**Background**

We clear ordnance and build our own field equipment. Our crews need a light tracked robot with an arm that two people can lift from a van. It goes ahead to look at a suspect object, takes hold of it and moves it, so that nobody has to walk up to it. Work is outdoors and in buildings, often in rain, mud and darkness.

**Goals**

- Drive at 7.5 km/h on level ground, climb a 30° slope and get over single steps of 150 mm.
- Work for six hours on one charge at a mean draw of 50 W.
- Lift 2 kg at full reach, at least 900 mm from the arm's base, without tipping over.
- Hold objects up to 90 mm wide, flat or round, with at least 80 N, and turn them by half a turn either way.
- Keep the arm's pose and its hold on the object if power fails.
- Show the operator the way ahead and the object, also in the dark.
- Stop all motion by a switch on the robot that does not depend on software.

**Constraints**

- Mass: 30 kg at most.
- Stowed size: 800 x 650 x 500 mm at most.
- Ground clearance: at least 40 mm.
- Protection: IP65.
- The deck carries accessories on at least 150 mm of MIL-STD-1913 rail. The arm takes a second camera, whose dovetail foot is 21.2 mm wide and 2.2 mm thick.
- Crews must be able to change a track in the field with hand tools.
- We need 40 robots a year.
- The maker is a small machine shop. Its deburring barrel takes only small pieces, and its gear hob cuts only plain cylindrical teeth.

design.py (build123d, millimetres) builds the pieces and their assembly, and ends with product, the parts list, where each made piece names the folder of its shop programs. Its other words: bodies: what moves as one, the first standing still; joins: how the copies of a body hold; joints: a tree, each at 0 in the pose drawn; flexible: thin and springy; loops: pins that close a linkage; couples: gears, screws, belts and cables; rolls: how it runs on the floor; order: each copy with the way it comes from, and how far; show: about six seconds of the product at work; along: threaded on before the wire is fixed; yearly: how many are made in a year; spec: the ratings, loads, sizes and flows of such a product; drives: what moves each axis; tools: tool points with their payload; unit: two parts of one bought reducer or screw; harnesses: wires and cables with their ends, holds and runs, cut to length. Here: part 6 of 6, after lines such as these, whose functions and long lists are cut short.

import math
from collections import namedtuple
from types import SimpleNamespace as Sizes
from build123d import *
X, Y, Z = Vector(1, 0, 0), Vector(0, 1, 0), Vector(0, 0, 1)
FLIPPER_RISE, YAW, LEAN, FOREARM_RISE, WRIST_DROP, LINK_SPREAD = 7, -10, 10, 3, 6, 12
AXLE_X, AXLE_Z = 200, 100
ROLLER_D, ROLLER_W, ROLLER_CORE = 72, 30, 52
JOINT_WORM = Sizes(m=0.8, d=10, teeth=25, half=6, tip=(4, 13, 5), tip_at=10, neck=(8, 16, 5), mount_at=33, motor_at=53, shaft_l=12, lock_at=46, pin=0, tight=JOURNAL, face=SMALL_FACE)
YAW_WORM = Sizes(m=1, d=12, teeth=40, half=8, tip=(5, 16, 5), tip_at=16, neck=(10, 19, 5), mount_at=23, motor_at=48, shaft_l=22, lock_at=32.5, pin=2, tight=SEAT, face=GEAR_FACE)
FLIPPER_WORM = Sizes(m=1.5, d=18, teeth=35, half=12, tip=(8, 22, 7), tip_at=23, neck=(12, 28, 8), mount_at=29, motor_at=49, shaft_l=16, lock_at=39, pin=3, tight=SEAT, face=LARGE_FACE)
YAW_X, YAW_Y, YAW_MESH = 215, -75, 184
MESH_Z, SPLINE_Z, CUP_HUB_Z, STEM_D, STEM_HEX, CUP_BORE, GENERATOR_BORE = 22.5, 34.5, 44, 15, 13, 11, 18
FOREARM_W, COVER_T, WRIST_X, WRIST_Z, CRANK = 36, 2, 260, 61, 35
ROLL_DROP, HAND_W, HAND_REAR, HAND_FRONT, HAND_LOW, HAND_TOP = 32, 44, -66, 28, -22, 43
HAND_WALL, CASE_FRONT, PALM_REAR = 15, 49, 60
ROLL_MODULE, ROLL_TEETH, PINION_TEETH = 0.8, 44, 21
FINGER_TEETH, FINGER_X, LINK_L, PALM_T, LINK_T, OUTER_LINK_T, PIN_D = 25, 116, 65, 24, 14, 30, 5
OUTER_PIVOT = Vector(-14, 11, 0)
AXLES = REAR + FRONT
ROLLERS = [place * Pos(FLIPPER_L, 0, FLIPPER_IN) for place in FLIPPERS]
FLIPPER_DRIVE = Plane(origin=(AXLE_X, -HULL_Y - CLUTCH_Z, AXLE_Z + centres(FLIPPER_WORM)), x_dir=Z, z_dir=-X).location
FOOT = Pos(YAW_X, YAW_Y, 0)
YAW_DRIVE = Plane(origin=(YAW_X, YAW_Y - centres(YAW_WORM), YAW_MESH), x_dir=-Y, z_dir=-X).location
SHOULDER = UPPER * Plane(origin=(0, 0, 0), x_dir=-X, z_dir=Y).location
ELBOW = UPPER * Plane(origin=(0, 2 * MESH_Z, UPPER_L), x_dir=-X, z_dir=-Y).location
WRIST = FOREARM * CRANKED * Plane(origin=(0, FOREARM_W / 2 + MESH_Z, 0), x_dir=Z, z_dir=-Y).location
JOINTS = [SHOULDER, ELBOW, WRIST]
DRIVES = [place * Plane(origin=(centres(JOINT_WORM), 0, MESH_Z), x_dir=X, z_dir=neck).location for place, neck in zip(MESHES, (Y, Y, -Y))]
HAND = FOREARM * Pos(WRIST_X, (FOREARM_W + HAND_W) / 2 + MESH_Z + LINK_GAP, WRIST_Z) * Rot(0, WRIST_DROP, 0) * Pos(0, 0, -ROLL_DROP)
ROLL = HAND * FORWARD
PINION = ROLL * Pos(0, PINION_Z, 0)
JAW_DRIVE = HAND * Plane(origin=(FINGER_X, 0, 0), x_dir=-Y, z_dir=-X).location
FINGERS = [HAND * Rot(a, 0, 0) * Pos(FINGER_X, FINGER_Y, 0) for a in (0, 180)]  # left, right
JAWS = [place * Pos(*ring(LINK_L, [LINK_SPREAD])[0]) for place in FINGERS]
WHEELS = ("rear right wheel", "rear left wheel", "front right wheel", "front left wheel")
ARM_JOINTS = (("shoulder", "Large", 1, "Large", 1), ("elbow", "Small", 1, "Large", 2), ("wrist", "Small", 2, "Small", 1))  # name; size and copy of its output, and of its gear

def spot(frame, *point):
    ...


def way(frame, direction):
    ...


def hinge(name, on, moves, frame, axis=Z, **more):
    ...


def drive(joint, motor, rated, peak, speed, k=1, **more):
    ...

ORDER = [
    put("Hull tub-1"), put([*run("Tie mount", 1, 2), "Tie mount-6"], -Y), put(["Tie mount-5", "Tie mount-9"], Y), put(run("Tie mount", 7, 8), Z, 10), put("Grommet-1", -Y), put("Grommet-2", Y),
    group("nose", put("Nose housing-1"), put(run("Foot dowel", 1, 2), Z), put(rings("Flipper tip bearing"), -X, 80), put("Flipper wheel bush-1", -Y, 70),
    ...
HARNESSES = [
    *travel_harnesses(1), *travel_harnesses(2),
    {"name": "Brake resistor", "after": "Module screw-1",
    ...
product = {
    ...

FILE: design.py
    "joints": [
        *[hinge(name, "hull", name, Pos(spot(frame, 0, 0, 42)), Y) for name, frame in zip(WHEELS, AXLES)],
        hinge("flippers", "hull", "flippers", Pos(AXLE_X, 0, AXLE_Z), -Y, range=[-45, 180]),
        *[hinge(f"{hand} roller", "flippers", f"{hand} roller", frame * Pos(0, 0, -ROLLER_W / 2)) for hand, frame in zip(("right", "left"), ROLLERS)],
        hinge("flipper worm", "hull", "flipper worm", FLIPPER_DRIVE),
        hinge("yaw", "hull", "turret", FOOT * Pos(0, 0, YAW_MESH), range=[-90 - YAW, 90 - YAW]),
        hinge("yaw worm", "hull", "yaw worm", YAW_DRIVE),
        hinge("shoulder", "turret", "upper arm", SHOULDER, range=[LEAN - 90, LEAN + 120]),
        hinge("elbow", "upper arm", "forearm", ELBOW, range=[-88, 122]),
        hinge("wrist", "forearm", "hand", WRIST, range=[WRIST_DROP + CRANK - 90, WRIST_DROP + CRANK + 90]),
        *[hinge(f"{name} {part}", link, f"{name} {part}", frames[n]) for n, (name, link) in enumerate((("shoulder", "upper arm"), ("elbow", "upper arm"), ("wrist", "forearm")))
          for part, frames in (("input", [frame * Pos(0, 0, MESH_Z) for frame in JOINTS]), ("worm", DRIVES))],
        hinge("wrist roll", "hand", "palm", ROLL * Pos(0, 0, HAND_FRONT), range=[-180, 180]),
        hinge("roll pinion", "hand", "roll pinion", PINION * Pos(0, 0, HAND_WALL)),
        hinge("jaw worm", "palm", "jaw worm", JAW_DRIVE),
        hinge("jaws", "palm", "left link", FINGERS[0], range=[-3.9 - LINK_SPREAD, 46 - LINK_SPREAD]),
        hinge("right link", "palm", "right link", FINGERS[1]),
        *[hinge(f"{hand} outer link", "palm", f"{hand} outer link", frame * Pos(OUTER_PIVOT)) for hand, frame in zip(("left", "right"), FINGERS)],
        *[hinge(f"{hand} jaw", f"{hand} link", f"{hand} jaw", frame) for hand, frame in zip(("left", "right"), JAWS)],
    ],
    "loops": [{"between": [f"{hand} outer link", f"{hand} jaw"], "at": spot(frame, OUTER_PIVOT), "axis": way(frame, Z)} for hand, frame in zip(("left", "right"), JAWS)],

    "couples": [
        *[{"follows": WHEELS[k + 1], "drive": WHEELS[k - 1], "between": [f"Pulley-{k + 2}", f"Pulley-{k}"], "belt": f"Track-{k}"} for k in (1, 2)],
        {"follows": "flipper worm", "drive": "flippers", "ratio": -FLIPPER_WORM.teeth, "between": ["Flipper worm-1", "Flipper wheel-1"]},
        {"follows": "yaw worm", "drive": "yaw", "ratio": YAW_WORM.teeth, "between": ["Worm-1", "Yaw wheel-1"]},
        *[{"follows": f"{name} input", "drive": name, "ratio": {"shoulder": 120, "elbow": -120, "wrist": -100}[name], "between": [f"{size} wave generator-{k}", f"{size} flexspline-{k}"], "unit": True}
          for name, _, _, size, k in ARM_JOINTS],
        *[{"follows": f"{name} worm", "drive": f"{name} input", "ratio": JOINT_WORM.teeth * (1 if name == "wrist" else -1), "between": [f"Joint worm-{n}", f"Input wheel-{n}"]}
          for n, (name, *_) in enumerate(ARM_JOINTS, 1)],
        {"follows": "roll pinion", "drive": "wrist roll", "ratio": -ROLL_TEETH / PINION_TEETH, "between": ["Roll pinion-1", "Roll spindle-1"]},
        {"follows": "jaw worm", "drive": "jaws", "ratio": FINGER_TEETH, "between": ["Worm-2", "Finger wheel-1"]},
        {"follows": "right link", "drive": "jaw worm", "ratio": 1 / FINGER_TEETH, "between": ["Finger wheel-2", "Worm-2"]},
    ],
    # The worms run in polyglycol grease with EP additives (friction 0.10 at the start, efficiency 0.43); their lead angles are under 5 degrees.
    # The worms of shoulder, elbow and wrist run fast enough to unlock. Shoulder and elbow have brakes that close without power;
    # the wrist and the roll joint still lack theirs, and no robot goes out before they are in.
    # Flank pressure of the throated wheels at rated and peak torque, against 660 MPa allowed: flippers 470 and 580, yaw 455 and 550, fingers 500 and 590.
    # The fast wheels of shoulder, elbow and wrist are of tin bronze, which is allowed 400 at their 4 to 6.5 m/s: 190 and 225 at the shoulder, less at the others.
    # With a load in the jaws, the computer lets the arm reach past the front axle only once the flippers' rollers are on the ground.
    # It also shortens the side reach as the hull leans, by limits worked out on the weighed robot.
    # Each bridge chops at the current that gives its axis's peak: flippers 4.3 A, yaw 1.4, shoulder 3.4, elbow 2.2, wrist 1.9, roll 0.7, jaws 0.84 (140 N).
    # The driver boards read these currents, which tell the grip's force, and the bridges' faults and supply.
    "drives": [
        drive(WHEELS[0], "Travel", 10, 22, 1380, 1, brake=True), drive(WHEELS[1], "Travel", 10, 22, 1380, 2, brake=True),
        drive("flippers", "Flipper", 40, 60, 30), drive("yaw", "Yaw", 15, 22, 25), drive("shoulder", "Shoulder", 50, 70, 16, brake=True), drive("elbow", "Elbow", 25, 40, 25, brake=True),
        drive("wrist", "Wrist", 12, 25, 30), drive("wrist roll", "Roll", 3.5, 5, 60), {**drive("jaws", "Jaw", 13, 18, 9), "with": "wrist roll"},
    ],
    "tools": [{"on": "Palm-1", "at": spot(HAND, 225, 0, 0), "payload_kg": 2}],
    "rolls": {"along": [1, 0, 0], "wheels": [[name, f"Tyre-{k}"] for k, name in enumerate(WHEELS, 1)]},
    "harnesses": HARNESSES,
    "order": ORDER,
    "show": [
        {"move": {"roll": 250, "flippers": -21}, "seconds": 1},
        {"move": {"yaw": -15, "shoulder": 55, "elbow": -5, "wrist": -20, "jaws": 30}, "seconds": 1.5},
        {"move": {"jaws": 10}, "seconds": 0.7},
        {"move": {"yaw": 60, "shoulder": -20, "elbow": 10, "wrist": -25, "wrist roll": 90}, "seconds": 1.5},
        {"move": {"yaw": 0, "shoulder": 0, "elbow": 0, "wrist": 0, "wrist roll": 0, "roll": 0, "flippers": 100}, "seconds": 1.5},
    ],
    "spec": {"grams": 25000, "volts": 25.2, "watts": 50, "run_hours": 6, "ip": 65},
}
